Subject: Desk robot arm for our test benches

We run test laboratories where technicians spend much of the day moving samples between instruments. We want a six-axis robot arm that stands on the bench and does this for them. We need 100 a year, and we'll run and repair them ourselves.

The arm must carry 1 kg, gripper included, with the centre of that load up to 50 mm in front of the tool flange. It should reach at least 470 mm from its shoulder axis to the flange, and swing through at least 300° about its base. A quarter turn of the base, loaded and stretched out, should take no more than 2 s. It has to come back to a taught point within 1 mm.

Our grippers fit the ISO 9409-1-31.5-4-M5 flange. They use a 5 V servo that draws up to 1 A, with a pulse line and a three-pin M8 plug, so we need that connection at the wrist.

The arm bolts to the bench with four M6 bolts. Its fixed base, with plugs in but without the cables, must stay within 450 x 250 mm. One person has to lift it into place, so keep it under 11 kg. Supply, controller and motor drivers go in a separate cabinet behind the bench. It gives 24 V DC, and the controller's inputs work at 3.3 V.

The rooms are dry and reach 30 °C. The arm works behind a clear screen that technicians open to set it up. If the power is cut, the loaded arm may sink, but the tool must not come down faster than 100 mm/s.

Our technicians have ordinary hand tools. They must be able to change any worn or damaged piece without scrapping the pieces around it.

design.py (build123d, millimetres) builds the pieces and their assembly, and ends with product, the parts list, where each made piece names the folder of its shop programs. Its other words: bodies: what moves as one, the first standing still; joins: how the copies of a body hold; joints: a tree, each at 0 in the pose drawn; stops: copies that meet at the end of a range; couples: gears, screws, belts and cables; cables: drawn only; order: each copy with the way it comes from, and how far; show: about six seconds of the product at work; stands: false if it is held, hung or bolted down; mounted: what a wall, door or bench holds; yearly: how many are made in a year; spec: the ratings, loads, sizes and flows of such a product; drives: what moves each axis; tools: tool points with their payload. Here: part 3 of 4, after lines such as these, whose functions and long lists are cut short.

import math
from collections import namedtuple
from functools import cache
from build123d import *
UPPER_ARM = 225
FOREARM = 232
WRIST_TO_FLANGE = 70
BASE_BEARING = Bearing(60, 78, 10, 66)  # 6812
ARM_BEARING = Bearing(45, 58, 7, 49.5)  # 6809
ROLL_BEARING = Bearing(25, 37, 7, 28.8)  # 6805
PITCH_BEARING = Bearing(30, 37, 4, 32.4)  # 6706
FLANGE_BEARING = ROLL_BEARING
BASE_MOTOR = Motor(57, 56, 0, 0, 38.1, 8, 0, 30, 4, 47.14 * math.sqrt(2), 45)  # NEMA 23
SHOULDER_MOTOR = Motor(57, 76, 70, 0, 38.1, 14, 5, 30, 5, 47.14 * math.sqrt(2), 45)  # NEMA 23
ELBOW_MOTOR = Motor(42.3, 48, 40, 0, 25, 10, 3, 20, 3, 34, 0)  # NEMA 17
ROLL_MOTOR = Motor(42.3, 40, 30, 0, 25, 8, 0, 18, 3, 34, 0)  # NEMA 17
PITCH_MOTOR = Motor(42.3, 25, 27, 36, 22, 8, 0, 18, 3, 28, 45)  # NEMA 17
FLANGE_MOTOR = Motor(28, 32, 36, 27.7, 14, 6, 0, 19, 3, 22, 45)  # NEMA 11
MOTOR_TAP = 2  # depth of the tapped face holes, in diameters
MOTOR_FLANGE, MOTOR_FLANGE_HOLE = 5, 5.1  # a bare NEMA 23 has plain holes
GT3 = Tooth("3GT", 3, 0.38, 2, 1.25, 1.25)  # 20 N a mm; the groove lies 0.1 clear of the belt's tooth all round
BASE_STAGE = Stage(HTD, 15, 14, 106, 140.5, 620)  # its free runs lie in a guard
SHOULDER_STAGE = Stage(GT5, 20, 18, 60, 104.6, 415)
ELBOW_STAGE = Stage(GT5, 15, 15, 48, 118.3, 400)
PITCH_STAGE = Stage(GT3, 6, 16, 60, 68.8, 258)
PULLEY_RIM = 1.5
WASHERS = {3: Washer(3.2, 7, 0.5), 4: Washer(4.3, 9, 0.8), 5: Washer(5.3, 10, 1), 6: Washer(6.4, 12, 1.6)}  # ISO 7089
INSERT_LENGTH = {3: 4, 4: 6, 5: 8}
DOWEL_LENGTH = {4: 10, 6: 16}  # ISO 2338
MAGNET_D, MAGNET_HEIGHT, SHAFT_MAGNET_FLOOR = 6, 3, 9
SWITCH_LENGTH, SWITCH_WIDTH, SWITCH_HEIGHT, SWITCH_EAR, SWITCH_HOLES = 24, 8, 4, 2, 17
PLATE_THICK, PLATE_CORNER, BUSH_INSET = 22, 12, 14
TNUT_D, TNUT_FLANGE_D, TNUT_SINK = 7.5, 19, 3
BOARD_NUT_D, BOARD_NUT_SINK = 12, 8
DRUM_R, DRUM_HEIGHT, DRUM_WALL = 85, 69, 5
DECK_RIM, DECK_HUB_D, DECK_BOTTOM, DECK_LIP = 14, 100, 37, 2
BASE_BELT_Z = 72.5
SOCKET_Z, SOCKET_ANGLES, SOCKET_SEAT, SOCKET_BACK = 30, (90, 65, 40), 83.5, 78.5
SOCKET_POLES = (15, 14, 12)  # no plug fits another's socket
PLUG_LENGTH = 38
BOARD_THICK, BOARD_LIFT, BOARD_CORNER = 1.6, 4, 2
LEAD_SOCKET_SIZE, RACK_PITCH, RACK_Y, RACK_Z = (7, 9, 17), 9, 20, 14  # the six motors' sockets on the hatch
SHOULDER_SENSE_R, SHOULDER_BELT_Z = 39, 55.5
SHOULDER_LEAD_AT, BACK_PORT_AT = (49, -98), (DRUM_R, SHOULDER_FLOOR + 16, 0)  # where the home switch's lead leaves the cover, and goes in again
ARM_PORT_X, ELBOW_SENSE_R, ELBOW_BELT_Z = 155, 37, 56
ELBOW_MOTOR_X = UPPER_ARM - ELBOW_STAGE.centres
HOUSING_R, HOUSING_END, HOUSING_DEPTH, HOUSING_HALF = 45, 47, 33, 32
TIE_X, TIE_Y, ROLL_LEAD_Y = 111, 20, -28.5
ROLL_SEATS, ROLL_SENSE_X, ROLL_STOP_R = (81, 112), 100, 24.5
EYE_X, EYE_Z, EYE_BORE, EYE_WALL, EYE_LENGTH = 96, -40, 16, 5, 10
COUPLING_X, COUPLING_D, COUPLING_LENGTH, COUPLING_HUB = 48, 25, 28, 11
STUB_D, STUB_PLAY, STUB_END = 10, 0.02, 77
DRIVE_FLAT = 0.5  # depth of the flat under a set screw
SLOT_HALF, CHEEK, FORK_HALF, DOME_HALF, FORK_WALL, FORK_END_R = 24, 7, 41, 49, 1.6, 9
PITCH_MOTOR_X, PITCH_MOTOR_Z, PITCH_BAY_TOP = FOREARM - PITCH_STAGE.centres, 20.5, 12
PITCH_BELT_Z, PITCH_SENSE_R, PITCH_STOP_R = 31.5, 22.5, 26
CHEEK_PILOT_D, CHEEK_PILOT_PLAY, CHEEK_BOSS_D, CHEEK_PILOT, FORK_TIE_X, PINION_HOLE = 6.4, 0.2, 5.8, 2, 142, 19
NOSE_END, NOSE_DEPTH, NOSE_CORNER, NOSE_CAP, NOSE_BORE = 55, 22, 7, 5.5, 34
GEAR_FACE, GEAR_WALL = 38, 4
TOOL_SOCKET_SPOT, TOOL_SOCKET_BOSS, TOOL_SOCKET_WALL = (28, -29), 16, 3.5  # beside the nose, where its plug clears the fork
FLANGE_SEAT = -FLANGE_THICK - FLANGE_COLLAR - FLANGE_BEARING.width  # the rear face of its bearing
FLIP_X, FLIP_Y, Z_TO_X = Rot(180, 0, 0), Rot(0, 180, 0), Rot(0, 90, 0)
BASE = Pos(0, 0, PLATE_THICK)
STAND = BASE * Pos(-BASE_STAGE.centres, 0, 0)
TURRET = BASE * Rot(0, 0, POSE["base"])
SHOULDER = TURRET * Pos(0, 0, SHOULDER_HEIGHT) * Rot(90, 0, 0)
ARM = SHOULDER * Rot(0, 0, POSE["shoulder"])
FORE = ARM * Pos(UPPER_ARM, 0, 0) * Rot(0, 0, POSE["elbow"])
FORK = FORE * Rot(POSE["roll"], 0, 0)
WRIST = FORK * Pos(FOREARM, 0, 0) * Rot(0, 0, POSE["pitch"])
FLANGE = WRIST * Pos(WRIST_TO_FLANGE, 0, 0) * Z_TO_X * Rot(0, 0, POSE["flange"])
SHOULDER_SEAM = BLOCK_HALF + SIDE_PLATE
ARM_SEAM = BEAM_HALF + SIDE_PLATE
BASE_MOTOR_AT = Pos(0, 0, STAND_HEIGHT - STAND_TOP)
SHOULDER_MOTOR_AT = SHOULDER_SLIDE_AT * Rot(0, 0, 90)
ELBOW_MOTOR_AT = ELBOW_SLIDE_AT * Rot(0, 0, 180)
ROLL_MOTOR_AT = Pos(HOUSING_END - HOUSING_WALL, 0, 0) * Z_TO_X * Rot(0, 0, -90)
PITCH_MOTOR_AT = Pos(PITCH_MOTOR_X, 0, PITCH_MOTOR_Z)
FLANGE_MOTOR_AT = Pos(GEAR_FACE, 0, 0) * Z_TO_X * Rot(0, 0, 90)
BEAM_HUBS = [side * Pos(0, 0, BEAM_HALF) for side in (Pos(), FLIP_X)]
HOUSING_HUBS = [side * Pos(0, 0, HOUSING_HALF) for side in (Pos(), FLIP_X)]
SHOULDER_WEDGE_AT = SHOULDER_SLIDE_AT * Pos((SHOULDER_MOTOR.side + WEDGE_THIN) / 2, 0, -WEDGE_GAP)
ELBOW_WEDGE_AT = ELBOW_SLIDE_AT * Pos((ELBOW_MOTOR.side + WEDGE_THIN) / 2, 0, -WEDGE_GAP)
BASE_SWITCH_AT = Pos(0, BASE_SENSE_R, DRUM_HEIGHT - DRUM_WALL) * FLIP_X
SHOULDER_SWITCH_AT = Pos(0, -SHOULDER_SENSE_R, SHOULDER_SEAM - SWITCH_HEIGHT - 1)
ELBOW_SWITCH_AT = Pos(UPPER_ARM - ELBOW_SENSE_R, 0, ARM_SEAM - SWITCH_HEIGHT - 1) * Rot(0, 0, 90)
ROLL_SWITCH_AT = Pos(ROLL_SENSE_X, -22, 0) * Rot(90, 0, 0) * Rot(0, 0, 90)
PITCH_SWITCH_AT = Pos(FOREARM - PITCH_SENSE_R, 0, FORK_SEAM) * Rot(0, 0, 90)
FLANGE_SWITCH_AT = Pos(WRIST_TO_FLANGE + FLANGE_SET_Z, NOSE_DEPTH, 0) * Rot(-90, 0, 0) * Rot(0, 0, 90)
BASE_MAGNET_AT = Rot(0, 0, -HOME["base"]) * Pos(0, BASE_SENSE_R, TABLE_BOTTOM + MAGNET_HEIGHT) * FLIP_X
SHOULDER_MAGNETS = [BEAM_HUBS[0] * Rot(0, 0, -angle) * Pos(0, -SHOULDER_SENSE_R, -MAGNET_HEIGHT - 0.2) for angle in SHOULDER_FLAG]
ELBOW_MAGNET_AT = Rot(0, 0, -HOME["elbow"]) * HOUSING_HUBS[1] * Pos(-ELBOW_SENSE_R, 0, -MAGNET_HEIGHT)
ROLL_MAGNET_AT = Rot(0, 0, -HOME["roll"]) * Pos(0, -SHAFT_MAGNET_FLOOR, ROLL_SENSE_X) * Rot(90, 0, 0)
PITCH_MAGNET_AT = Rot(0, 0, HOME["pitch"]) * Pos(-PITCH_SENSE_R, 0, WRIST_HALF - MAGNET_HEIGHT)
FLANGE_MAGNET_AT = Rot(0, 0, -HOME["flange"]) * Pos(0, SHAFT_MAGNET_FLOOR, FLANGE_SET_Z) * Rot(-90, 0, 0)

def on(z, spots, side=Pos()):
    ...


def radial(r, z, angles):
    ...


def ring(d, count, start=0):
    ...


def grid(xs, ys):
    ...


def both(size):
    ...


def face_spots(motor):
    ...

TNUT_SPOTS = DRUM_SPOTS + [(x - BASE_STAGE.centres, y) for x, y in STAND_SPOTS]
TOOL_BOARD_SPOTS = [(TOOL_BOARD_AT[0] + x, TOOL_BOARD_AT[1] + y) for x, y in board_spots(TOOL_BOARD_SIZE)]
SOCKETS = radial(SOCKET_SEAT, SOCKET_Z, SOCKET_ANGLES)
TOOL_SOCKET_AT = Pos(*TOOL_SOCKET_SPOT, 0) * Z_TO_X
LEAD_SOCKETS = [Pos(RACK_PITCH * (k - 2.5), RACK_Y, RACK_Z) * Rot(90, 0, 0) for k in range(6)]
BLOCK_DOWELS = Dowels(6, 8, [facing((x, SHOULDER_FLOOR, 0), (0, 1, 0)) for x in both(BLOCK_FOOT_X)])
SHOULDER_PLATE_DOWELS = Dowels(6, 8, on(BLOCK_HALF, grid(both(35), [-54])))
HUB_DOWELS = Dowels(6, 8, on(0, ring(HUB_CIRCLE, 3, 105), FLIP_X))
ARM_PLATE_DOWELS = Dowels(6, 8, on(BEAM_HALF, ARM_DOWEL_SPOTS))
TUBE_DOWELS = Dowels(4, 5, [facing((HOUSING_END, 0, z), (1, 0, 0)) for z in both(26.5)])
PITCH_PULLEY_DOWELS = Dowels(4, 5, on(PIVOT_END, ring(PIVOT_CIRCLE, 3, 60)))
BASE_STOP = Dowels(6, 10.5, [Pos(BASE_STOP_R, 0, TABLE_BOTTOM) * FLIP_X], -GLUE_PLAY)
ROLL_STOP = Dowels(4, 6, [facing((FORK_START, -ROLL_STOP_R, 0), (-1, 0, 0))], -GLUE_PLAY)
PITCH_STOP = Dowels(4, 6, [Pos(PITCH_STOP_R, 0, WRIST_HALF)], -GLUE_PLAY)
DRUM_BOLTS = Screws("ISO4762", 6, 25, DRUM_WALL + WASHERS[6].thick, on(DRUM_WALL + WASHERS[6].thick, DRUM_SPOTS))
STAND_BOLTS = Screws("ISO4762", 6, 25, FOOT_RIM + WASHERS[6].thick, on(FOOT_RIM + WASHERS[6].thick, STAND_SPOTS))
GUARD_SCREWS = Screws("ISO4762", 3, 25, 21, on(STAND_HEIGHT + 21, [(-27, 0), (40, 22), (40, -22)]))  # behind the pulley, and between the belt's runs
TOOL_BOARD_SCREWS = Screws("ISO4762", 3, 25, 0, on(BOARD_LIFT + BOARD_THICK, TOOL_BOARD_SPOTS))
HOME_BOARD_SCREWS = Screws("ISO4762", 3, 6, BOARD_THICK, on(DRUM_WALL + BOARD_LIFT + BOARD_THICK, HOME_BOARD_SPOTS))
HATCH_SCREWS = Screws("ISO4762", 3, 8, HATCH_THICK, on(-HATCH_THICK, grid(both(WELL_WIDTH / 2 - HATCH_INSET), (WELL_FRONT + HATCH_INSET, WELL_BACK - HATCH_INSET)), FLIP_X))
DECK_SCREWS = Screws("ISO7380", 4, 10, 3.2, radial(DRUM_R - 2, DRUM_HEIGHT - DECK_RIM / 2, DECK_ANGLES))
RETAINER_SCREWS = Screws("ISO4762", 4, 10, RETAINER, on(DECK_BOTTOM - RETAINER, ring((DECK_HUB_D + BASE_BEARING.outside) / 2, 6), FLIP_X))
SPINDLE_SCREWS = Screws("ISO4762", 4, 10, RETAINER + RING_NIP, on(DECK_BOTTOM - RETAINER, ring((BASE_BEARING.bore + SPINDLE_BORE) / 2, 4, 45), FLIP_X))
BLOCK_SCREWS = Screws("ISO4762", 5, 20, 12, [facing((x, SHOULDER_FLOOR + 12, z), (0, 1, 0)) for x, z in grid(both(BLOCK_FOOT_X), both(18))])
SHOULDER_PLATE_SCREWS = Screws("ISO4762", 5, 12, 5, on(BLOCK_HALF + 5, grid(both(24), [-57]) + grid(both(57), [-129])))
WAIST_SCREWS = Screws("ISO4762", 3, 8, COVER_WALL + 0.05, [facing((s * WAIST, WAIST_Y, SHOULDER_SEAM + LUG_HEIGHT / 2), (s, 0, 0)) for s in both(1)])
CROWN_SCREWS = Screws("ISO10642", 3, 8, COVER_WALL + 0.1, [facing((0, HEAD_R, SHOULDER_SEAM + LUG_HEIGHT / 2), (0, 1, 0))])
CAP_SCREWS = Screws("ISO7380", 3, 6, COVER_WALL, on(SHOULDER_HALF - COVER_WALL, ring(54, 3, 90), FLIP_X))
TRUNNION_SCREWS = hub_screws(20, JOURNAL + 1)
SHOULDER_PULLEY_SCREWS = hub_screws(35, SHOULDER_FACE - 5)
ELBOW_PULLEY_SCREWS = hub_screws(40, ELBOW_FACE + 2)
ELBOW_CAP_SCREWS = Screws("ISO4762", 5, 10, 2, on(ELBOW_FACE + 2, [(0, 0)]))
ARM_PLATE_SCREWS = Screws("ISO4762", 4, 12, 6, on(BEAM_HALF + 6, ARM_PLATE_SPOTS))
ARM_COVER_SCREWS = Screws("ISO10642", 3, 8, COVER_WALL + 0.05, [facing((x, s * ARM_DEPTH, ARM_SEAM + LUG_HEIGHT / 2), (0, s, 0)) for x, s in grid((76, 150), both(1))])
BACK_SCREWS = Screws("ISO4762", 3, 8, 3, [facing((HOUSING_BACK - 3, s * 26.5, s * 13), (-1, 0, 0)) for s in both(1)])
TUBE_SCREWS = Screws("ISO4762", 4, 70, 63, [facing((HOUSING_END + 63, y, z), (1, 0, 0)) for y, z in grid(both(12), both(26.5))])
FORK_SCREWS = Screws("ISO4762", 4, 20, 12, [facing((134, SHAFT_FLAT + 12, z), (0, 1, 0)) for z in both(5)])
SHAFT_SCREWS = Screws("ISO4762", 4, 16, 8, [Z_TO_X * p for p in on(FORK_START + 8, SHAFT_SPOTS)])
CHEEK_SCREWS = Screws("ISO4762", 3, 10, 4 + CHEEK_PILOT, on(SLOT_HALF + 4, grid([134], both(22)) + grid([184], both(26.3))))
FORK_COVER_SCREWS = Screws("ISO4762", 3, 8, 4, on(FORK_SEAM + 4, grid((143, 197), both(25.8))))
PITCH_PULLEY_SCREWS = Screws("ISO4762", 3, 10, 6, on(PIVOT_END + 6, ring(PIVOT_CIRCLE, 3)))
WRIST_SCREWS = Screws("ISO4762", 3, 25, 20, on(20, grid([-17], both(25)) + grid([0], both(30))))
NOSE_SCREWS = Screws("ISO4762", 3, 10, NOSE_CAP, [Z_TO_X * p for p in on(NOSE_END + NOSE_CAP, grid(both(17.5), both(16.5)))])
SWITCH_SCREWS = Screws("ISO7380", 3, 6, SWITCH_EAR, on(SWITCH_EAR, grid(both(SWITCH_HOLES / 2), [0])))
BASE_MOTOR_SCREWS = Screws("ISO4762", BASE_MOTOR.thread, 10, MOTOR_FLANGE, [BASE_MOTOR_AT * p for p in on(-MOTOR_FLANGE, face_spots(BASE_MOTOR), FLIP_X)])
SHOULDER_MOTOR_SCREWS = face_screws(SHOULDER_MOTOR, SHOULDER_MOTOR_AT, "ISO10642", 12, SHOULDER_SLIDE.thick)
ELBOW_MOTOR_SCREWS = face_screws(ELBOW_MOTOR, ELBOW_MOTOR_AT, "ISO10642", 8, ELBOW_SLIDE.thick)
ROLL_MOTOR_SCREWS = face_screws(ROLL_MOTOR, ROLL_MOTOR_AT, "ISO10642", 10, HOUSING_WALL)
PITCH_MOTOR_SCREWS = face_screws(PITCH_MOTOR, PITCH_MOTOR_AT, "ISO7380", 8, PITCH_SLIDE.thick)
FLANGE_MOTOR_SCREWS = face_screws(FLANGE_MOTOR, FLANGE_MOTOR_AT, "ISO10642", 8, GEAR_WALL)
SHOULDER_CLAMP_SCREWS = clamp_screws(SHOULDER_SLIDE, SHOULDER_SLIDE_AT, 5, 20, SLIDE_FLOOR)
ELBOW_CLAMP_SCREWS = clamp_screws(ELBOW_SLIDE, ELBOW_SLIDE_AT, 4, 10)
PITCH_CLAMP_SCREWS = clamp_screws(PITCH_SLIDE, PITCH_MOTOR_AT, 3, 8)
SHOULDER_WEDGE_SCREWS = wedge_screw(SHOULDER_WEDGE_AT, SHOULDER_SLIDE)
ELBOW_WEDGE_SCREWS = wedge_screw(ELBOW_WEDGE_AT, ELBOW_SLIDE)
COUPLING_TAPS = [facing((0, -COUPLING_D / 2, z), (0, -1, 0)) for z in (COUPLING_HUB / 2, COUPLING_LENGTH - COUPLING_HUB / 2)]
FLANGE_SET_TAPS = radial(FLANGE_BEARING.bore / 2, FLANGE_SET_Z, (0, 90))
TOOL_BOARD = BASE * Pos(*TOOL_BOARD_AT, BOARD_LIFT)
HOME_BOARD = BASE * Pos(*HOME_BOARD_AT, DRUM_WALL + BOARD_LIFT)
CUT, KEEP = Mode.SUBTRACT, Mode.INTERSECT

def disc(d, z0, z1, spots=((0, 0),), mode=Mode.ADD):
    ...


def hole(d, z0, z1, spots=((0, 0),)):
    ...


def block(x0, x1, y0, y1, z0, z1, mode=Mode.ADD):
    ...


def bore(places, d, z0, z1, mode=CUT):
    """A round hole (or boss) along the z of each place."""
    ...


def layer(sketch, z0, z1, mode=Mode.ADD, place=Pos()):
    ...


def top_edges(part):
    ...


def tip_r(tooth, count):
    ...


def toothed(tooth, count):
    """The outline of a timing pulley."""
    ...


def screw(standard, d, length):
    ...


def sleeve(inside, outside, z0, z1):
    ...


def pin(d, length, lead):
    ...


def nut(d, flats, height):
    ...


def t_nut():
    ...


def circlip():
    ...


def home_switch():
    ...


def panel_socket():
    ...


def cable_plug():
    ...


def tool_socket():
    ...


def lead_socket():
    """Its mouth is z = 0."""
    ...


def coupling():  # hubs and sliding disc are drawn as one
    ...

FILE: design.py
def motor_case(motor):
    """Its face is z = 0 and its plug lies towards +x."""
    half, front, rear = motor.side / 2, -motor.gear, -motor.gear - motor.length
    big = motor.side > 50
    with BuildSketch() as square:
        Rectangle(motor.side, motor.side)
        chamfer(square.vertices(), motor.side / (20 if big else 10))
    with BuildSketch() as stack:
        add(square.sketch)
        if big:
            with Locations(*grid(both(half), both(half))):
                RectangleRounded(20, 20, 5, mode=CUT)
    with BuildPart() as case:
        layer(stack.sketch, rear, front)
        layer(square.sketch, front - MOTOR_FLANGE, front)
        if motor.barrel:
            disc(motor.barrel, front, 0)
        elif motor.gear:
            layer(square.sketch, front, 0)
        disc(motor.pilot, 0, 2)
        hole(motor.shaft + 0.1, -10, 2)
        if motor is BASE_MOTOR:
            hole(MOTOR_FLANGE_HOLE, -MOTOR_FLANGE, 0, face_spots(motor))
        else:
            hole(motor.thread, -MOTOR_TAP * motor.thread, 0, face_spots(motor))
        hole(motor.side / 6, rear, rear + 3)
        block(half - 1, half + 4, -6, 6, rear + 0.5, rear + 6.5)
    return case.part


def motor_shaft(motor):
    """With a key or a flat towards +x."""
    r = motor.shaft / 2
    with BuildPart() as shaft:
        disc(motor.shaft, -10, motor.reach)
        chamfer(top_edges(shaft), 0.3)
        if motor.key:
            block(0, r + 0.4 * motor.key, -motor.key / 2, motor.key / 2, 4, motor.reach - 2)
        else:
            block(r - DRIVE_FLAT, r, -r, r, 3, motor.reach, CUT)
    return shaft.part


def pinion_sets(stage, motor):
    """Thread, length and place of a motor pulley's two set screws: on the flat and square to it, or clear of the key."""
    d, length, z = (3, 3, -stage.width / 2 - 4.5) if stage.tooth is GT3 else (4, 4, 0)
    seats = ((0, 90), (0, 180)) if motor.key else ((DRIVE_FLAT, 0), (0, 90))
    return d, length, [radial(motor.shaft / 2 - flat + length, z, [angle])[0] for flat, angle in seats]


def pinion(stage, motor):
    """A motor's pulley, about the middle of its belt; the base's is open above, and the turntable's rim guides that edge."""
    play, rim, over, hub = (0.2, 0.8, 1.7, 8) if stage.tooth is GT3 else (0.5, PULLEY_RIM, 3.2, PULLEY_RIM)
    r, half = tip_r(stage.tooth, stage.small), stage.width / 2 + play
    d, length, sets = pinion_sets(stage, motor)
    with BuildPart() as part:
        layer(toothed(stage.tooth, stage.small), -half, half)
        disc(2 * (r + over), -half - hub, -half)
        if stage is not BASE_STAGE:
            disc(2 * (r + over), half, half + rim)
        hole(motor.shaft, -20, 20)
        if motor.key:
            block(0, motor.shaft / 2 + 0.46 * motor.key, -motor.key / 2, motor.key / 2, -20, 20, CUT)
        bore(sets, d, -length - 1, 10)
    return part.part


def belt_runs(wheels, out):
    """The two straight runs between wheels (x, r), counter-clockwise and so far outside them."""
    runs = []
    for (x0, r0), (x1, r1) in (wheels, wheels[::-1]):
        a = math.atan2(0, x1 - x0) - math.acos((r0 - r1) / abs(x1 - x0))
        normal = Vector(math.cos(a), math.sin(a))
        runs.append((Vector(x0, 0) + normal * (r0 + out), Vector(x1, 0) + normal * (r1 + out), normal))
    return runs


def belt(stage):
    """The large pulley lies at the origin and the small one towards -x."""
    tooth = stage.tooth
    wheels = [(0, tip_r(tooth, stage.large)), (-stage.centres, tip_r(tooth, stage.small))]
    with BuildPart() as part:
        with BuildSketch():
            for out, mode in ((tooth.back, Mode.ADD), (0, CUT)):
                runs = belt_runs(wheels, out)
                with BuildLine():
                    for (start, end, _), (onward, _, _) in zip(runs, runs[::-1]):
                        Line(start, end)
                        TangentArc(end, onward, tangent=end - start)
                make_face(mode=mode)
            # Teeth are drawn on the free runs only
            spots = [start + (end - start).normalized() * tooth.pitch * k - normal * (tooth.depth - tooth.groove / 2 - 0.2)
                     for start, end, normal in belt_runs(wheels, 0) for k in range(1, int((end - start).length / tooth.pitch))]
            with Locations(*[p for p in spots if all((p - Vector(x, 0)).length > r + tooth.groove / 2 + 0.2 for x, r in wheels)]):
                Circle(tooth.groove / 2 - 0.1)
        extrude(amount=stage.width / 2, both=True)
    return part.part


def thread(male, d, pitch, place, z0, z1):
    return {"male": male, "d": d, "pitch": pitch, "from": list((place * Pos(0, 0, z0)).position), "to": list((place * Pos(0, 0, z1)).position)}


PITCHES = {3: 0.5, 4: 0.7, 5: 0.8, 6: 1}


# ================================================================ where the bought parts go
Copy = namedtuple("Copy", "name piece body place")
BOUGHT, SHAPES, FITTED = {}, {}, {}  # piece: its entry, piece: how it is drawn, purpose: its copies


def stock(piece, bought, shape, *sizes, **more):
    BOUGHT[piece], SHAPES[piece] = {"bought": bought, **more}, (shape, sizes)
    return piece


def fit(purpose, piece, body, places):
    """Each place has its z the way from which the copy comes."""
    count = sum(c.piece == piece for group in FITTED.values() for c in group)
    FITTED.setdefault(purpose, []).extend(Copy(f"{piece}-{count + k}", piece, body, place) for k, place in enumerate(places, 1))


def names(*purposes):
    return [c.name for purpose in purposes for c in FITTED[purpose]]


def copies(piece):
    shape, sizes = SHAPES[piece]
    part = shape(*sizes)
    return [c.place * part for group in FITTED.values() for c in group if c.piece == piece]


def stock_screw(standard, d, length, **more):
    kind = {"ISO4762": "Cap", "ISO7380": "Button", "ISO10642": "Countersunk", "ISO4026": "Set"}[standard]
    return stock(f"{kind} screw M{d}x{length}", f"{standard} M{d}x{length}", screw, standard, d, length, **more)


def fit_screws(purpose, screws, body, frame, inserts=True, **more):
    places = [frame * p for p in screws.places]
    fit(f"{purpose} screws", stock_screw(*screws[:3], **more), body, places)
    if inserts:
        d, length = screws.d, INSERT_LENGTH[screws.d]
        insert = stock(f"Insert M{d}", f"INSERT M{d}x{length}", sleeve, d, d + 1, -length, 0)
        fit(f"{purpose} inserts", insert, body, [p * Pos(0, 0, -screws.grip) for p in places])


def stock_washer(d):
    return stock(f"Washer M{d}", f"ISO7089 M{d}", sleeve, WASHERS[d].bore, WASHERS[d].outside, 0, WASHERS[d].thick)


def fit_clamp(purpose, screws, body, frame, inserts=True):
    """Screws on washers."""
    fit(f"{purpose} washers", stock_washer(screws.d), body, [frame * p * Pos(0, 0, -WASHERS[screws.d].thick) for p in screws.places])
    fit_screws(purpose, screws, body, frame, inserts)


def fit_dowels(purpose, dowels, body, frame):
    d, length = dowels.d, DOWEL_LENGTH[dowels.d]
    dowel = stock({4: "Small dowel", 6: "Dowel"}[d], f"ISO2338 {d}x{length}", pin, d, length, d / 10)
    fit(f"{purpose} dowels", dowel, body, [frame * p * Pos(0, 0, -dowels.held) for p in dowels.places])


def fit_bearing(purpose, code, bearing, outer_body, inner_body, place):  # two plain rings, without balls and seals
    d, outside, width, land = bearing
    grams = {"6812": (70, 33), "6809": (26, 14), "6706": (4, 3)}.get(code)
    bought = f"ball bearing {code}-2RS {d}x{outside}x{width}" if grams else f"BEARING {code}"
    for k, (ring_name, body, sizes) in enumerate((("outer", outer_body, (land + 0.55, outside)), ("inner", inner_body, (d, land)))):
        more = {"material": "bearing steel 100Cr6", "finish": "steel", "grams": grams[k]} if grams else {}
        fit(purpose, stock(f"Bearing {code} {ring_name}", bought, sleeve, *sizes, 0, width, **more), body, [place])


def fit_motor(axis, motor, bought, grams, finish, case_body, case_at, shaft_body, shaft_at):
    taps = [thread(False, motor.thread, PITCHES[motor.thread], p, 0, -MOTOR_TAP * motor.thread) for p in on(0, face_spots(motor)) if motor is not BASE_MOTOR]
    bought += f", shaft {motor.shaft} x {motor.reach}" + f" with key {motor.key}" * bool(motor.key)
    fit(f"{axis} motor", stock(f"{axis.capitalize()} motor", bought, motor_case, motor, finish=finish, grams=grams, threads=taps), case_body, [case_at])
    fit(f"{axis} motor", stock(f"{axis.capitalize()} motor shaft", bought, motor_shaft, motor, material="steel C45", finish="steel"), shaft_body, [shaft_at])


def fit_belt_stage(axis, stage, motor, body, large_at, small_at):
    kind = stage.tooth.name
    d, set_length, sets = pinion_sets(stage, motor)
    taps = [thread(False, d, PITCHES[d], p, 1, -set_length) for p in sets]
    pulley = stock(f"Pulley {stage.small}T", f"timing pulley {kind}, {stage.small} teeth, bore {motor.shaft}", pinion, stage, motor, material="aluminium 6061-T6", finish="aluminium", threads=taps)
    fit(f"{axis} pinion", pulley, f"{axis} pinion", [small_at])
    fit(f"{axis} pinion set screws", stock_screw("ISO4026", d, set_length), f"{axis} pinion", [small_at * p for p in sets])
    fit(f"{axis} belt", stock(f"{axis.capitalize()} belt", f"timing belt {kind}, {stage.length} long, {stage.width} wide, glass cord", belt, stage, material="rubber CR", finish="black rubber"), body, [large_at])


def fit_home(axis, body, switch_at, magnet_body, *magnets):
    switch = stock("Home switch", "Hall-effect home switch 3.3 V 10 mA, NPN, three leads, operates at 2 mT", home_switch, material="ABS", finish="black plastic", grams=2)
    fit(f"{axis} switch", switch, body, [switch_at])
    fit_screws(f"{axis} switch", SWITCH_SCREWS, body, switch_at)
    fit(f"{axis} magnet", stock("Magnet", f"MAGNET {MAGNET_D}x{MAGNET_HEIGHT}", pin, MAGNET_D, MAGNET_HEIGHT, 0.15), magnet_body, magnets)


def fit_hub(purpose, screws, body, hub, **more):
    fit_screws(purpose, screws, body, hub, **more)
    fit_dowels(purpose, HUB_DOWELS, body, hub)


def fit_set_screws(purpose, length, body, taps, outside, seats):
    """M4, from the mouths of their holes on a diameter, down to the radii at which they bear."""
    fit(purpose, stock_screw("ISO4026", 4, length), body, [p * Pos(0, 0, seat + length - outside / 2) for p, seat in zip(taps, seats)])


BRIGHT = {"finish": "zinc steel"}
CIRCLIP = stock("Circlip", "circlip DIN 471 25 x 1.2", circlip, material="spring steel", finish="blackened steel", flexible=True)
SHOULDER_SIDES = {"near": SHOULDER, "far": SHOULDER * FLIP_Y}
ARM_SIDES = {"near": ARM, "far": ARM * FLIP_X}
FORK_SIDES = {"belt": FORK, "cable": FORK * FLIP_X}
SHAFT = FORK * Z_TO_X
COUPLING = SHAFT * Pos(0, 0, COUPLING_X)
BASE_PINION = STAND * Pos(0, 0, BASE_BELT_Z + BASE_STAGE.width / 2)
SHOULDER_PINION = SHOULDER * Pos(0, -SHOULDER_STAGE.centres, -SHOULDER_BELT_Z) * FLIP_X
ELBOW_PINION = ARM * Pos(ELBOW_MOTOR_X, 0, ELBOW_BELT_Z) * Rot(0, 0, 180)
PITCH_PINION = FORK * Pos(PITCH_MOTOR_X, 0, PITCH_BELT_Z + PITCH_STAGE.width / 2)

# base
fit("T-nuts", stock("T-nut", "T-nut M6 DIN 1624, four prongs", t_nut, finish="zinc steel", grams=5, threads=[thread(False, 6, 1, Pos(), 1.5, -9)]), "base", on(TNUT_SINK, TNUT_SPOTS, FLIP_X))
fit("board spacers", stock("Board spacer", f"nylon spacer 3.2 x 7 x {BOARD_LIFT}", sleeve, 3.2, 7, 0, BOARD_LIFT, material="PA6", finish="black plastic"), "base", on(PLATE_THICK, TOOL_BOARD_SPOTS))
fit_screws("tool board", TOOL_BOARD_SCREWS, "base", BASE, inserts=False)
fit("board washers", stock_washer(3), "base", on(BOARD_NUT_SINK, TOOL_BOARD_SPOTS, FLIP_X))
fit("board nuts", stock("Nut M3", "ISO4032 M3", nut, 3, 5.5, 2.4), "base", on(BOARD_NUT_SINK - WASHERS[3].thick, TOOL_BOARD_SPOTS, FLIP_X))
fit_clamp("drum", DRUM_BOLTS, "base", BASE, inserts=False)
fit_clamp("stand", STAND_BOLTS, "base", STAND, inserts=False)

fit("lead sockets", stock("Lead socket", "Micro-Fit 3.0 inline socket, 4 pins, 5 A, keyed", lead_socket, material="PA6", finish="black plastic", grams=2), "base", [BASE * p for p in LEAD_SOCKETS])
fit_screws("home board", HOME_BOARD_SCREWS, "base", BASE)
fit_screws("hatch", HATCH_SCREWS, "base", BASE)
fit_screws("deck", DECK_SCREWS, "base", BASE, **BRIGHT)
fit_screws("retainer", RETAINER_SCREWS, "base", BASE)
for poles, place in zip(SOCKET_POLES, SOCKETS):
    fit("sockets", stock(f"Panel socket {poles}P", f"GX20 panel socket, {poles} pins, 5 A, keyed", panel_socket, finish="nickel", grams=16,
                         threads=[thread(True, 20, 1, Pos(), 0, -12), thread(True, 20, 1, Pos(), 2, 9)]), "base", [BASE * place])
    fit("plugs", stock(f"Cable plug {poles}P", f"GX20 cable plug, {poles} pins, 5 A, keyed", cable_plug, finish="black plastic", grams=24, threads=[thread(False, 20, 1, Pos(), 2, 9)]), "base", [BASE * place])
fit("socket nuts", stock("Panel nut", "panel nut M20x1", nut, 20, 23, 3, finish="nickel", grams=3, threads=[thread(False, 20, 1, Pos(), 0, 3)]), "base", [BASE * p * Pos(0, 0, SOCKET_BACK - SOCKET_SEAT) * FLIP_X for p in SOCKETS])
fit_bearing("upper base bearing", "6812", BASE_BEARING, "base", "turret", BASE * Pos(0, 0, DRUM_HEIGHT - DECK_LIP) * FLIP_X)
fit_bearing("lower base bearing", "6812", BASE_BEARING, "base", "turret", BASE * Pos(0, 0, DECK_BOTTOM + BASE_BEARING.width) * FLIP_X)
fit_motor("base", BASE_MOTOR, "NEMA 23 stepper motor 1.26 Nm 2.8 A 24 V", 690, "black paint", "base", STAND * BASE_MOTOR_AT, "base pinion", STAND * BASE_MOTOR_AT)
fit_screws("base motor", BASE_MOTOR_SCREWS, "base", STAND)
fit_screws("guard", GUARD_SCREWS, "base", STAND)
fit_belt_stage("base", BASE_STAGE, BASE_MOTOR, "base", BASE * Pos(0, 0, BASE_BELT_Z + BASE_STAGE.width / 2), BASE_PINION)
fit_home("base", "base", BASE * BASE_SWITCH_AT, "turret", TURRET * BASE_MAGNET_AT)

# shoulder
fit_screws("spindle", SPINDLE_SCREWS, "turret", TURRET)
fit_screws("block", BLOCK_SCREWS, "turret", SHOULDER)
fit_dowels("block", BLOCK_DOWELS, "turret", SHOULDER)
fit_dowels("base stop", BASE_STOP, "turret", TURRET)
for side, frame in SHOULDER_SIDES.items():
    fit_screws(f"{side} shoulder plate", SHOULDER_PLATE_SCREWS, "turret", frame)
    fit_dowels(f"{side} shoulder plate", SHOULDER_PLATE_DOWELS, "turret", frame)
    fit_screws(f"{side} waist", WAIST_SCREWS, "turret", frame)
    fit_screws(f"{side} crown", CROWN_SCREWS, "turret", frame)
    fit_screws(f"{side} cap", CAP_SCREWS, "turret", frame)
    fit_bearing(f"{side} shoulder bearing", "6809", ARM_BEARING, "turret", "upper arm", frame * Pos(0, 0, SHOULDER_SEAM - ARM_BEARING.width))
fit_motor("shoulder", SHOULDER_MOTOR, "NEMA 23 stepper motor 1.9 Nm 2.8 A 24 V with planetary gearbox 10:1, 600 N radial", 1700, "#77797b paint", "turret", SHOULDER * SHOULDER_MOTOR_AT, "shoulder pinion", SHOULDER * SHOULDER_MOTOR_AT)
fit_screws("shoulder motor", SHOULDER_MOTOR_SCREWS, "turret", SHOULDER, inserts=False)
fit_belt_stage("shoulder", SHOULDER_STAGE, SHOULDER_MOTOR, "turret", SHOULDER_SIDES["far"] * Pos(0, 0, SHOULDER_BELT_Z) * Rot(0, 0, 90), SHOULDER_PINION)
fit_clamp("shoulder clamp", SHOULDER_CLAMP_SCREWS, "turret", SHOULDER)
fit_screws("shoulder wedge", SHOULDER_WEDGE_SCREWS, "turret", SHOULDER)
fit_home("shoulder", "turret", SHOULDER_SIDES["near"] * SHOULDER_SWITCH_AT, "upper arm", *[ARM * p for p in SHOULDER_MAGNETS])
fit_hub("shoulder trunnion", TRUNNION_SCREWS, "upper arm", ARM * BEAM_HUBS[0])
fit_hub("shoulder pulley", SHOULDER_PULLEY_SCREWS, "upper arm", ARM * BEAM_HUBS[1])

# upper arm and elbow
for side, frame in ARM_SIDES.items():
    fit_screws(f"{side} arm plate", ARM_PLATE_SCREWS, "upper arm", frame)
    fit_dowels(f"{side} arm plate", ARM_PLATE_DOWELS, "upper arm", frame)
    fit_screws(f"{side} arm cover", ARM_COVER_SCREWS, "upper arm", frame)
    fit_bearing(f"{side} elbow bearing", "6809", ARM_BEARING, "upper arm", "forearm", frame * Pos(UPPER_ARM, 0, ARM_SEAM - ARM_BEARING.width))
fit_motor("elbow", ELBOW_MOTOR, "NEMA 17 stepper motor 0.59 Nm 2 A 24 V with planetary gearbox 10:1, 300 N radial", 620, "black paint", "upper arm", ARM * ELBOW_MOTOR_AT, "elbow pinion", ARM * ELBOW_MOTOR_AT)
fit_screws("elbow motor", ELBOW_MOTOR_SCREWS, "upper arm", ARM, inserts=False)
fit_belt_stage("elbow", ELBOW_STAGE, ELBOW_MOTOR, "upper arm", ARM * Pos(UPPER_ARM, 0, ELBOW_BELT_Z), ELBOW_PINION)
fit_clamp("elbow clamp", ELBOW_CLAMP_SCREWS, "upper arm", ARM)
fit_screws("elbow wedge", ELBOW_WEDGE_SCREWS, "upper arm", ARM)
fit_home("elbow", "upper arm", ARM_SIDES["far"] * ELBOW_SWITCH_AT, "forearm", FORE * ELBOW_MAGNET_AT)
fit_hub("elbow pulley", ELBOW_PULLEY_SCREWS, "forearm", FORE * HOUSING_HUBS[0], **BRIGHT)
fit_hub("elbow trunnion", TRUNNION_SCREWS, "forearm", FORE * HOUSING_HUBS[1])
fit_screws("elbow cap", ELBOW_CAP_SCREWS, "forearm", FORE * HOUSING_HUBS[0], **BRIGHT)

# forearm
fit_motor("roll", ROLL_MOTOR, "NEMA 17 stepper motor 0.45 Nm 1.7 A 24 V with planetary gearbox 10:1", 450, "black paint", "forearm", FORE * ROLL_MOTOR_AT, "fork", FORK * ROLL_MOTOR_AT)
fit_screws("roll motor", ROLL_MOTOR_SCREWS, "forearm", FORE, inserts=False)
fit_screws("back", BACK_SCREWS, "forearm", FORE)
fit_screws("tube", TUBE_SCREWS, "forearm", FORE)
fit_dowels("tube", TUBE_DOWELS, "forearm", FORE)
fit_bearing("rear roll bearing", "6805", ROLL_BEARING, "forearm", "fork", SHAFT * Pos(0, 0, ROLL_SEATS[0] + ROLL_BEARING.width) * FLIP_X)
fit_bearing("front roll bearing", "6805", ROLL_BEARING, "forearm", "fork", SHAFT * Pos(0, 0, ROLL_SEATS[1]))
fit("roll circlip", CIRCLIP, "fork", [SHAFT * Pos(0, 0, ROLL_SEATS[0]) * FLIP_X])
fit("coupling", stock("Coupling", f"Oldham coupling {COUPLING_D} x {COUPLING_LENGTH}, bores {ROLL_MOTOR.shaft} and {STUB_D}, 4 Nm", coupling, material="aluminium 6061-T6", finish="aluminium", grams=28,
                      threads=[thread(False, 4, 0.7, p, 0, shaft / 2 - COUPLING_D / 2) for p, shaft in zip(COUPLING_TAPS, (ROLL_MOTOR.shaft, STUB_D))]), "fork", [COUPLING])
for end, tap, shaft in zip(("motor", "shaft"), COUPLING_TAPS, (ROLL_MOTOR.shaft, STUB_D)):
    fit_set_screws(f"coupling {end} screw", 6, "fork", [COUPLING * tap], COUPLING_D, [shaft / 2 - DRIVE_FLAT])
fit_home("roll", "forearm", FORE * ROLL_SWITCH_AT, "fork", SHAFT * ROLL_MAGNET_AT)

# fork and wrist
fit_screws("fork", FORK_SCREWS, "fork", FORK, inserts=False)
fit_screws("shaft", SHAFT_SCREWS, "fork", FORK, inserts=False)
fit_dowels("roll stop", ROLL_STOP, "fork", FORK)
for side, frame in FORK_SIDES.items():
    fit_screws(f"{side} cheek", CHEEK_SCREWS, "fork", frame)
    fit_screws(f"{side} cover", FORK_COVER_SCREWS, "fork", frame)
    fit_bearing(f"{side} pitch bearing", "6706", PITCH_BEARING, "fork", "wrist", frame * Pos(FOREARM, 0, SLOT_HALF + PITCH_BEARING.width) * FLIP_X)
fit_motor("pitch", PITCH_MOTOR, "NEMA 17 stepper motor 0.18 Nm 0.7 A 24 V with planetary gearbox 5:1, 100 N radial", 330, "black paint", "fork", FORK * PITCH_MOTOR_AT, "pitch pinion", FORK * PITCH_MOTOR_AT)
fit_screws("pitch motor", PITCH_MOTOR_SCREWS, "fork", FORK, inserts=False)
fit_belt_stage("pitch", PITCH_STAGE, PITCH_MOTOR, "fork", FORK * Pos(FOREARM, 0, PITCH_BELT_Z + PITCH_STAGE.width / 2), PITCH_PINION)
fit_clamp("pitch clamp", PITCH_CLAMP_SCREWS, "fork", FORK)
fit_home("pitch", "fork", FORK_SIDES["cable"] * PITCH_SWITCH_AT, "wrist", WRIST * FLIP_X * PITCH_MAGNET_AT)
fit_screws("pitch pulley", PITCH_PULLEY_SCREWS, "wrist", WRIST)
fit_dowels("pitch pulley", PITCH_PULLEY_DOWELS, "wrist", WRIST)
fit_dowels("pitch stop", PITCH_STOP, "wrist", WRIST)
fit_screws("nose", NOSE_SCREWS, "wrist", WRIST)
fit_screws("wrist", WRIST_SCREWS, "wrist", WRIST * FLIP_X)
fit("tool socket", stock("Tool socket", "M8 panel socket, 3 pins, 4 A, keyed", tool_socket, finish="nickel", grams=4, threads=[thread(True, 8, 0.5, Pos(), 0, -8)]), "wrist", [WRIST * TOOL_SOCKET_AT])
fit("tool socket nut", stock("Tool socket nut", "panel nut M8x0.5", nut, 8, 10, 2.5, finish="nickel", grams=1, threads=[thread(False, 8, 0.5, Pos(), 0, 2.5)]), "wrist", [WRIST * TOOL_SOCKET_AT * Pos(0, 0, -TOOL_SOCKET_WALL) * FLIP_X])
fit_motor("flange", FLANGE_MOTOR, "NEMA 11 stepper motor 0.07 Nm 0.67 A 24 V with planetary gearbox 27:1", 205, "black paint", "wrist", WRIST * FLANGE_MOTOR_AT, "flange", FLANGE * Pos(0, 0, GEAR_FACE - WRIST_TO_FLANGE))
fit_screws("flange motor", FLANGE_MOTOR_SCREWS, "wrist", WRIST, inserts=False)
fit_bearing("flange bearing", "6805", FLANGE_BEARING, "wrist", "flange", FLANGE * Pos(0, 0, FLANGE_SEAT + FLANGE_BEARING.width) * FLIP_X)
fit("flange circlip", CIRCLIP, "flange", [FLANGE * Pos(0, 0, FLANGE_SEAT) * FLIP_X])
fit_set_screws("flange set screws", 8, "flange", [FLANGE * p for p in FLANGE_SET_TAPS], FLANGE_BEARING.bore, [FLANGE_MOTOR.shaft / 2 - flat for flat in (DRIVE_FLAT, 0)])
fit_home("flange", "wrist", WRIST * FLANGE_SWITCH_AT, "flange", FLANGE * FLANGE_MAGNET_AT)


# ================================================================ cables
# Supply, from the control cabinet (left out: fused and earthed 24 V 10 A supply, six step drivers, ESP32 with its 3.3 V, latching stop button and its relay):
#   socket 1: base, shoulder and elbow motors, four cores each, from drivers 1 to 3, whose current limits are set to 2.8, 1.04 and 1.05 A
#   socket 2: roll, pitch and flange motors, four cores each, from drivers 4 to 6, set to 1.1, 0.45 and 0.67 A
#   socket 3: 3.3 V 0.1 A and ground to the home board, which feeds the six home switches and returns six 3.3 V lines to the controller's inputs;
#             24 V 0.5 A, ground and a pulse line to the tool board, whose 5 V 1.5 A and pulse go to the tool socket on the wrist
# These limits make a blocked motor stall before its belt or its gearbox's shaft is overloaded. Driver 1 divides each step by eight.
# Drivers 2, 3 and 5 run and hold at their limits, the others at 70% of them, in full only to speed up;
# base and flange rest at 50%. The shut-in roll and pitch motors then lose under 2 W each, and stay below 50 deg C.
# There are no brakes, encoders or fans. The stop button, or a mains failure, drops the relay, which cuts the drivers' 24 V and shorts the motors' windings:
# stretched out with its load, the arm then sinks by about 3 deg/s at the shoulder, 8 at the elbow and 35 at the pitch joint, or 33 at the roll joint with the tool turned square.
# That is too fast at the wrist: its pitch and roll gearboxes need a higher ratio before release.
# Homing: the shoulder goes upright, the way that its switch tells; then each other axis runs to the end where its magnet lies.
# Each lead has a keyed plug at its motor or board, and a motor's lead another for its socket on the hatch, whose tail is soldered to a panel socket on the bench.
# The leads are threaded with their plugs, then wrapped in a split sleeve and tied to the cable covers and the eye; plugs, sleeve and ties aren't drawn
# Between its ties on the fork and at the eye the bundle hangs free, 130 long, and wraps either way round the tube (120 at full roll), so nothing slides.
HEAVY_LEAD, MOTOR_LEAD, LIGHT_LEAD, SWITCH_LEAD, TRUNK = 4, 3.5, 3, 2, 8
LANE, CORNER_LANE = 3.3, 2.7  # from the middle of the bundle
SOCKET_PINS = [Pos(0, 0, -12) * Pos(*spot, 0) for spot in ring(8, 3)]
HOME_INPUTS, HOME_OUTPUT = [(11.5 * (k - 2.5), 8) for k in range(6)], (0, -14)  # on the home board
TOOL_INPUT, TOOL_OUTPUT = (30, 0), (-30, 0)  # on the tool board
# Every lead that ends on the hatch lies in a service loop in the drum, so that the hatch comes out below the plate with all of them plugged
MOTOR_SLACK = [(6, -4, 19), (26, -8, 14), (32, -12, 15), (61, -25, 18), (74, -10, 15), (66, 5, 11), (46, 6, 11)]
SWITCH_SLACK = [(-11, -4, 23), (-22, -6, 24), (-41, -3, 21), (-48, -15, 20), (-41, -24, 24)]
BASE_MOTOR_SLACK = [(-74, 0, 12), (-67, -5, 13), (-57, -31, 18), (-45, -35, 18), (-33, -26, 17), (-32, -4, 15), (-25, 7, 13)]
BASE_SWITCH_SLACK = [(-8, 53, 41), (-19, 45, 24), (-30, 22, 30), (-48, 12, 26), (-63, -11, 23), (-60, -22, 21)]
TAIL_SLACK = [[(-39, 60, 9), (-51, 54, 20), (-42, 46, 34), (-13, 50, 28), (-5, 56, 29)], [(40, 64, 10), (51, 48, 11), (39, 33, 16), (24, 40, 24), (23, 51, 28)]]  # to sockets 1 and 2
TAIL_BENDS = [(-25, 51, 10), (-19, 53, 15), (-10, 56, 13), (15, 64, 10), (19, 56, 17), (25, 60, 10)]
MOTOR_LANES = [ring(6.4, 5)[k] for k in (0, 2, 1, 4, 3)]  # shoulder to flange
SWITCH_LANES = [ring(4, 5)[k] for k in (4, 3, 2, 0, 1)]
TAIL_LANES = ring(4.4, 3) + ring(4.4, 3, -30)


def way(body, frame, *points):
    return [(body, (frame * Pos(*point)).position) for point in points]


def headings(points):
    """Each point's direction, from its neighbours."""
    steps = [(b - a).normalized() for (_, a), (_, b) in zip(points, points[1:])]
    return [steps[0], *((a + b).normalized() for a, b in zip(steps, steps[1:])), steps[-1]]


def beside(points, a, b):
    """A lane of a bundle: the same way, so far to its side and above it, without twist from the base outward."""
    side, lane = Vector(1, 0, 0), []
    for (body, point), along in reversed(list(zip(points, headings(points)))):
        side = (side - along * side.dot(along)).normalized()
        lane.append((body, point + side * a + along.cross(side) * b))
    return lane[::-1]


def cable(d, *legs):
    points = sum(legs, [])
    return {"d": d, "finish": "black rubber", "through": [[body, [round(v, 2) for v in point], [round(v, 3) for v in along]] for (body, point), along in zip(points, headings(points))]}


def plug_of(motor):
    """The middle of a motor's plug, in the motor's frame."""
    return Pos(motor.side / 2 + 2.3, 0, 3.5 - motor.gear - motor.length)


def socket_pin(socket, pin_number):
    """The last stretch to a pin of a panel socket."""
    return way("base", BASE * SOCKETS[socket] * SOCKET_PINS[pin_number], (0, 0, -5), (0, 0, 0))


def into_rack(number):
    return way("base", BASE * LEAD_SOCKETS[number], (0, 0, 3), (0, 0, 0))


def service_loop(points, lane):
    """A lane of a bundle's loop in the drum, from under the spindle."""
    return beside((SPINDLE_WAY + way("base", BASE, *points))[::-1], *lane)[::-1][len(SPINDLE_WAY):]


def to_rack(number):
    """From under the spindle to a motor's socket on the hatch."""
    x = LEAD_SOCKETS[number].position.X
    return service_loop(MOTOR_SLACK, MOTOR_LANES[number - 1]) + way("base", BASE, (x + 16, 1.5 * number - 2.5, 11), (x + 3, 10, RACK_Z)) + into_rack(number)


def tail(number):
    """From a motor's socket on the hatch to its panel socket."""
    return (way("base", BASE * LEAD_SOCKETS[number] * Pos(0, 0, -LEAD_SOCKET_SIZE[2]), (0, 0, 0), (0, 0, -2)) + way("base", BASE, TAIL_BENDS[number])
            + beside(way("base", BASE, *TAIL_SLACK[number // 3]), *TAIL_LANES[number]) + socket_pin(number // 3, (2, 0, 1)[number % 3]))


def into_home_board(number):
    x, y = HOME_INPUTS[number]
    return way("base", HOME_BOARD, (x - 12, y + 6 + number, BOARD_THICK + 13), (x - 3, y + 1, BOARD_THICK + 9), (x, y, 6), (x, y, BOARD_THICK))


def to_home_board(number):
    """From under the spindle to an input of the home board."""
    return service_loop(SWITCH_SLACK, SWITCH_LANES[number - 1]) + into_home_board(number)


SPINDLE_WAY = way("turret", TURRET, (0, 0, 56), (0, 0, 44)) + way("base", BASE, (0, 0, 32))
SHOULDER_WAY = way("turret", SHOULDER, (0, -1, 50), (-3, -8, 59), (-9, -22, 62), (-24, -55, 62), (-33.5, -78, 60), (-37, -102, 56), (-39, -117, 47), (-39, -124, 33), (-37, -131, 18), (-29, -143, 7), (-12, -161, 2)) + SPINDLE_WAY
ARM_WAY = way("upper arm", ARM, (76, 11, -26), (75, 5, -11), (67, 0, -2), (54, 0, 0), (36, 0, 0), (17, 0, 2), (4, 0, 12), (0, 0, 28)) + SHOULDER_WAY
ELBOW_LOOP = (way("forearm", FORE, (81, -38, -33)) + way("upper arm", ARM, (122, -55, -51), (100, -39, -76), (94, -16, -93), (112, 4, -106), (142, 3, -101), (ARM_PORT_X + 3, 0, -84),
              (ARM_PORT_X, 0, -68), (142, 1, -58), (118, 8, -57), (94, 12, -57), (78, 13, -46)) + ARM_WAY)
ROLL_LOOP = (way("fork", FORK, (FORK_TIE_X, 0, -47), (127, -13, -46)) + way("forearm", FORE, (126, 31, -62), (117, 6, -47))
             + way("forearm", FORE, *[(EYE_X + s * EYE_LENGTH / 2, 0, EYE_Z) for s in (1, -1)], (80, -4, EYE_Z), (75, -15, -39), (77, -27, -36)) + ELBOW_LOOP)
WRIST_LOOP = way("fork", FORK, (FOREARM, 0, -25), (FOREARM - 0.5, 0, -37), (FOREARM - 4, 0, -49), (215, 0, -60), (192, 0, -64), (165, 0, -56)) + ROLL_LOOP
CHEEK_LOOP = way("fork", FORK, (166, 0, -48)) + ROLL_LOOP
BACK_PORT = way("turret", SHOULDER, *[(x, *BACK_PORT_AT[1:]) for x in (DRUM_R, 64, 47)], (34, -134, 0), (22, -152, 0), (12, -168, 0))
TOOL_PORT = way("base", BASE * Rot(0, 0, 140), (48, 0, 21), (DRUM_R - 10, 0, 14), (DRUM_R + 6, 0, 14)) + way("base", BASE, (-95, 66, 10), (-135, 68, 6))
TRUNK_RUNS = [
    [(14, 154, 50), (56, 162, 42), (108, 144, 28), (134, 104, 12), (138, 56, 4), (136, 10, 4)],
    [(72, 134, 48), (104, 126, 36), (126, 96, 18), (130, 56, 6), (128, 10, 4)],
    [(113, 86, 42), (121, 72, 22), (122, 48, 7), (120, 10, 4)],
]

CABLES = [
    # motors, base to flange
    cable(HEAVY_LEAD, way("base", STAND * BASE_MOTOR_AT * plug_of(BASE_MOTOR), (1.7, 0, 0), (10, 0, 1)), way("base", BASE, (-DRUM_R - 3, 0, 11), *BASE_MOTOR_SLACK), into_rack(0)),
    cable(HEAVY_LEAD, way("turret", SHOULDER * SHOULDER_MOTOR_AT * plug_of(SHOULDER_MOTOR), (1.7, 0, 0), (14, 1, 1)),
          way("turret", SHOULDER, (72, -112, 100), (98, -117, 91), (120, -117, 77), (129, -108, 60), (120, -99, 42), (108, -106, 24), (100, -120, 7)), beside(BACK_PORT, 0, 1.1),
          way("turret", TURRET, (9, 3, 52)), way("base", BASE, (2, 0, 32)), to_rack(1)),
    cable(MOTOR_LEAD, way("upper arm", ARM * ELBOW_MOTOR_AT * plug_of(ELBOW_MOTOR), (0, 0, 3), (0.5, 0, 9)), beside(ARM_WAY, -LANE, 0)[1:], to_rack(2)),
    cable(MOTOR_LEAD, way("forearm", FORE * ROLL_MOTOR_AT * plug_of(ROLL_MOTOR), (0, 0, 3), (0.5, 0, 14)), way("forearm", FORE, (5, -28, 0), (24, ROLL_LEAD_Y, 0), (HOUSING_END, ROLL_LEAD_Y, 0), (61, -28, -8), (73, -29, -22)), beside(ELBOW_LOOP, 0, -LANE), to_rack(3)),
    cable(MOTOR_LEAD, way("fork", FORK * PITCH_MOTOR_AT * plug_of(PITCH_MOTOR), (0, 0, -3), (-2, 0, -10), (-9, 0, -17)), beside(CHEEK_LOOP, 0, LANE), to_rack(4)),
    cable(LIGHT_LEAD, way("wrist", WRIST * FLANGE_MOTOR_AT * plug_of(FLANGE_MOTOR), (0, 0, 3), (1, 0, 8)), way("wrist", WRIST, (-9, 17.5, -7), (-2, 10.5, -16.5), (0, 3, -20)), beside(WRIST_LOOP, 0, 0), to_rack(5)),
    *[cable(MOTOR_LEAD, tail(number)) for number in range(6)],
    # home switches, base to flange
    cable(SWITCH_LEAD, way("base", BASE * BASE_SWITCH_AT, (0, 0, SWITCH_HEIGHT), (0, 0, 12)), way("base", BASE, *BASE_SWITCH_SLACK), into_home_board(0)),
    cable(SWITCH_LEAD, way("turret", SHOULDER, (0, -SHOULDER_SENSE_R, 43), (0.5, -SHOULDER_SENSE_R - 4, 46), (4, -51, 47), (14, -60, 47), (27, -70, 48), (32.5, -81, 48), (34, -93, 48), (41, -101, 48), (*SHOULDER_LEAD_AT, 48),
                           (62, -88, 46), (84, -81, 34), (99, -90, 14), (102, -106, -4), (97, -120, -6)),
          beside(BACK_PORT, 0, -2.1), way("turret", TURRET, (9, -4, 52)), way("base", BASE, (5, -6, 32)), to_home_board(1)),
    cable(SWITCH_LEAD, way("upper arm", ARM, (UPPER_ARM - ELBOW_SENSE_R - 1, 0, -42), (UPPER_ARM - ELBOW_SENSE_R - 5, 0, -46), (165, 6, -49), (144, 10, -54)), beside(ELBOW_LOOP, -CORNER_LANE, -CORNER_LANE)[10:], to_home_board(2)),
    cable(SWITCH_LEAD, way("forearm", FORE * ROLL_SWITCH_AT, (0, 0, SWITCH_HEIGHT), (-2, 2, 9)), way("forearm", FORE, (91, -34, -14)), beside(ELBOW_LOOP, CORNER_LANE, -CORNER_LANE), to_home_board(3)),
    cable(SWITCH_LEAD, way("fork", FORK * FLIP_X * PITCH_SWITCH_AT, (0, SWITCH_WIDTH / 2, 2.5), (0, 14, 3.5), (-1.5, 25, 8)), beside(CHEEK_LOOP, -CORNER_LANE, CORNER_LANE), to_home_board(4)),
    cable(SWITCH_LEAD, way("wrist", WRIST, *[(x, NOSE_DEPTH + 2.5, 0) for x in (FLANGE_SWITCH_AT.position.X - SWITCH_WIDTH / 2, 32, 22)], (13, 19, -7), (7, 11, -15.5), (4, 5, -19)), beside(WRIST_LOOP, CORNER_LANE, CORNER_LANE), to_home_board(5)),
    # the tool's lead, and both boards' leads from socket 3
    cable(LIGHT_LEAD, way("wrist", WRIST * TOOL_SOCKET_AT, (0, 0, -8), (0, 0, -10)), way("wrist", WRIST, (9, -23, -5), (4, -15, -14), (1, -7, -18)), beside(WRIST_LOOP, LANE, 0),
          way("base", BASE * Rot(0, 0, 140), (9, 0, 25), (26, 1, 23)), beside(TOOL_PORT, 0, 1.8), way("base", TOOL_BOARD, (50, 30, 2), (0, 31, 8), (-24, 22, 24), (TOOL_OUTPUT[0], 8, 26), (*TOOL_OUTPUT, 14), (*TOOL_OUTPUT, BOARD_THICK))),
    cable(LIGHT_LEAD, socket_pin(2, 0)[::-1], way("base", BASE, (34, 32, 25), (10, 29, 24), (-22, 30, 24), (-41, 36, 19)), beside(TOOL_PORT, 0, -1.8)[1:], way("base", TOOL_BOARD, (66, 22, 10), (44, 6, 24), (*TOOL_INPUT, 16), (*TOOL_INPUT, BOARD_THICK))),
    cable(HEAVY_LEAD, socket_pin(2, 1)[::-1], way("base", BASE, (44, 30, 26), (46, 8, 22), (52, -24, 24), (36, -53, 31)), way("base", HOME_BOARD, (HOME_OUTPUT[0] + 14, HOME_OUTPUT[1] - 4, 23), (HOME_OUTPUT[0] + 3, HOME_OUTPUT[1] - 1.5, 16), (*HOME_OUTPUT, 7), (*HOME_OUTPUT, BOARD_THICK))),
    # the three cables to the cabinet, as far as the bench
    *[cable(TRUNK, way("base", BASE * socket, (0, 0, PLUG_LENGTH), (0, 0, PLUG_LENGTH + 8)), way("base", Pos(), *run)) for socket, run in zip(SOCKETS, TRUNK_RUNS)],
]


# ================================================================ order of assembly
def way_of(place):
    return [round(v, 6) for v in place.z_axis.direction]


def put(what, place=None, travel=60):
    """One made piece, or a group, that comes along the z of a place."""
    return [{"put": [what], "from": way_of(place), "travel": travel}] if place else [{"put": [what]}]


def fitted(*purposes, travel=None, way=1):
    """The bought copies for each purpose, one step for each way from which they come."""
    steps = []
    for purpose in purposes:
        by_way = {}
        for c in FITTED[purpose]:
            by_way.setdefault(tuple(way * v for v in way_of(c.place)), []).append(c.name)
        shape, sizes = SHAPES[FITTED[purpose][0].piece]
        far = travel or (sizes[2] + 6 if shape is screw else 14)
        steps += [{"put": some, "from": list(direction), "travel": far} for direction, some in by_way.items()]
    return steps


def wound(purpose):
    return [{"put": names(purpose), "in_place": "wound"}]


def group(name, *steps):
    return [{"group": name, "steps": sum(steps, [])}]


def switch(axis):
    return fitted(f"{axis} switch inserts", f"{axis} switch", f"{axis} switch screws")


def drive(axis, travel):
    return fitted(f"{axis} motor", travel=travel, way=-1) + fitted(f"{axis} motor screws")


def motor_pulley(axis):
    return fitted(f"{axis} pinion", travel=30) + fitted(f"{axis} pinion set screws")


def slid_drive(axis, slide, place, travel):
    """The slide from one side, the gearbox into it from the other, then its pulley."""
    return put(slide, place, 30) + drive(axis, travel) + motor_pulley(axis)


def clamped(axis):
    return fitted(f"{axis} clamp washers", f"{axis} clamp screws")


def tensioned(axis, wedge, place, travel):
    """The belt goes on slack; then the wedge goes in and is drawn up, and last the slide is clamped."""
    return (wound(f"{axis} belt") + group(f"{axis} wedge", put(wedge), fitted(f"{axis} wedge inserts")) + put(f"@{axis} wedge", place * FLIP_X, travel)
            + fitted(f"{axis} wedge screws") + clamped(axis))


def shoulder_plate(side, copy):
    return group(f"{side} shoulder plate", put(copy), fitted(f"{side} waist inserts", f"{side} crown inserts", f"{side} shoulder bearing"))


def capped_cover(side, cover, cap, travel):
    frame = SHOULDER_SIDES[side]
    return (group(f"{side} cap", put(cap), fitted(f"{side} cap inserts"))
            + group(f"{side} shoulder cover", put(cover), put(f"@{side} cap", frame), fitted(f"{side} cap screws"))
            + put(f"@{side} shoulder cover", frame, travel) + fitted(f"{side} waist screws", f"{side} crown screws"))


def hub(purpose, copy, place, *inserts):
    return group(purpose, put(copy), fitted(f"{purpose} dowels", *inserts)) + put(f"@{purpose}", place)


UP, DOWN = BASE, BASE * FLIP_X

ORDER = sum([
    group("plate", put("Base plate-1"), fitted("T-nuts"), [{"put": [f"Corner bush-{k}" for k in (1, 2, 3, 4)], "from": [0, 0, 1], "travel": 30}],
          fitted("board spacers"), put("Tool board-1", UP), fitted("tool board screws", "board washers", "board nuts")),
    put("@plate"),
    group("hatch", put("Board hatch-1"), fitted("home board inserts", "lead sockets"), put("Home board-1", UP), fitted("home board screws")),
    group("drum", put("Base drum-1"), fitted("hatch inserts"), put("@hatch", DOWN), fitted("hatch screws")),
    put("@drum", UP), fitted("drum washers", "drum screws", "sockets", "socket nuts", "plugs"),
    group("turntable", put("Turntable-1"), fitted("spindle inserts", "block inserts", "block dowels", "base stop dowels", "base magnet")),
    group("deck", put("Bearing deck-1"), fitted("deck inserts", "retainer inserts"), switch("base"), fitted("upper base bearing", travel=40), put("@turntable", UP),
          put("Bearing spacer-1", DOWN), put("Spindle spacer-1", DOWN), fitted("lower base bearing"), put("Bearing retainer-1", DOWN), fitted("retainer screws"), put("Spindle cap-1", DOWN), fitted("spindle screws")),
    put("@deck", UP), fitted("deck screws"),
    group("stand", put("Motor stand-1"), fitted("base motor inserts", travel=70), fitted("guard inserts"), fitted("base motor", travel=100, way=-1), fitted("base motor screws", travel=70), motor_pulley("base")),
    put("@stand", UP), wound("base belt"), fitted("stand washers", travel=30), fitted("stand screws"),
    put("Belt guard-1", UP), fitted("guard screws"),

    group("block", put("Shoulder block-1"), fitted("near shoulder plate inserts", "far shoulder plate inserts", "shoulder clamp inserts", "near shoulder plate dowels", "far shoulder plate dowels")),
    put("@block", UP), fitted("block screws", travel=45),
    shoulder_plate("near", "Shoulder plate-1"), put("@near shoulder plate", SHOULDER_SIDES["near"]), fitted("near shoulder plate screws"),
    shoulder_plate("far", "Shoulder drive plate-1"), put("@far shoulder plate", SHOULDER_SIDES["far"]), fitted("far shoulder plate screws"), switch("shoulder"),
    slid_drive("shoulder", "Shoulder slide-1", SHOULDER_SIDES["far"], 150),

    group("near arm plate", put("Arm drive plate-1"), fitted("near arm cover inserts", "elbow clamp inserts", "near elbow bearing")),
    group("far arm plate", put("Arm cable plate-1"), fitted("far arm cover inserts", "far elbow bearing"), switch("elbow")),
    group("upper arm", put("Arm beam-1"), fitted("shoulder trunnion inserts", "shoulder pulley inserts", "near arm plate inserts", "far arm plate inserts", "near arm plate dowels", "far arm plate dowels", "shoulder magnet"),
          put("@near arm plate", ARM_SIDES["near"]), fitted("near arm plate screws"), put("@far arm plate", ARM_SIDES["far"]), fitted("far arm plate screws"),
          slid_drive("elbow", "Elbow slide-1", ARM_SIDES["near"], 130)),
    put("@upper arm", ARM * Z_TO_X, 130),
    hub("shoulder trunnion", "Trunnion-1", ARM_SIDES["near"]), fitted("shoulder trunnion screws"),
    hub("shoulder pulley", "Shoulder pulley-1", ARM_SIDES["far"]), fitted("shoulder pulley screws"),
    tensioned("shoulder", "Belt wedge-1", SHOULDER * SHOULDER_WEDGE_AT, 145),

    group("roll shaft", put("Roll shaft-1"), fitted("roll magnet")),
    # A sleeve through the empty rear seat backs the front inner ring while the shaft goes in; then the shaft stands on the anvil, and a flat drift presses both rear rings at once.
    group("tube", put("Forearm tube-1"), fitted("front roll bearing", travel=20), put("@roll shaft", SHAFT, 90), fitted("rear roll bearing", travel=45), fitted("roll circlip", travel=40), switch("roll")),
    group("forearm", put("Elbow housing-1"), fitted("elbow pulley inserts", "elbow trunnion inserts", "tube inserts", "back inserts", "tube dowels", "elbow magnet"), drive("roll", 120),
          put("Elbow back-1", SHAFT * FLIP_X), fitted("back screws", "coupling", "coupling motor screw"), put("@tube", SHAFT), fitted("tube screws", travel=90), fitted("coupling shaft screw", travel=35)),
    put("@forearm", SHAFT, 110),
    hub("elbow pulley", "Elbow pulley-1", ARM_SIDES["near"], "elbow cap inserts"), put("Elbow cap-1", ARM_SIDES["near"]), fitted("elbow cap screws", "elbow pulley screws"),
    hub("elbow trunnion", "Trunnion-2", ARM_SIDES["far"]), fitted("elbow trunnion screws"),
    tensioned("elbow", "Belt wedge-2", ARM * ELBOW_WEDGE_AT, 90),

    group("nose cap", put("Nose cap-1"), fitted("flange bearing")),
    group("flange", put("Tool flange-1"), fitted("flange magnet"), put("@nose cap", FLANGE * FLIP_X, 25), fitted("flange circlip")),
    group("tool socket", [{"put": names("tool socket")}], fitted("tool socket nut")),
    group("wrist lid", put("Wrist cable half-1"), fitted("pitch magnet")),
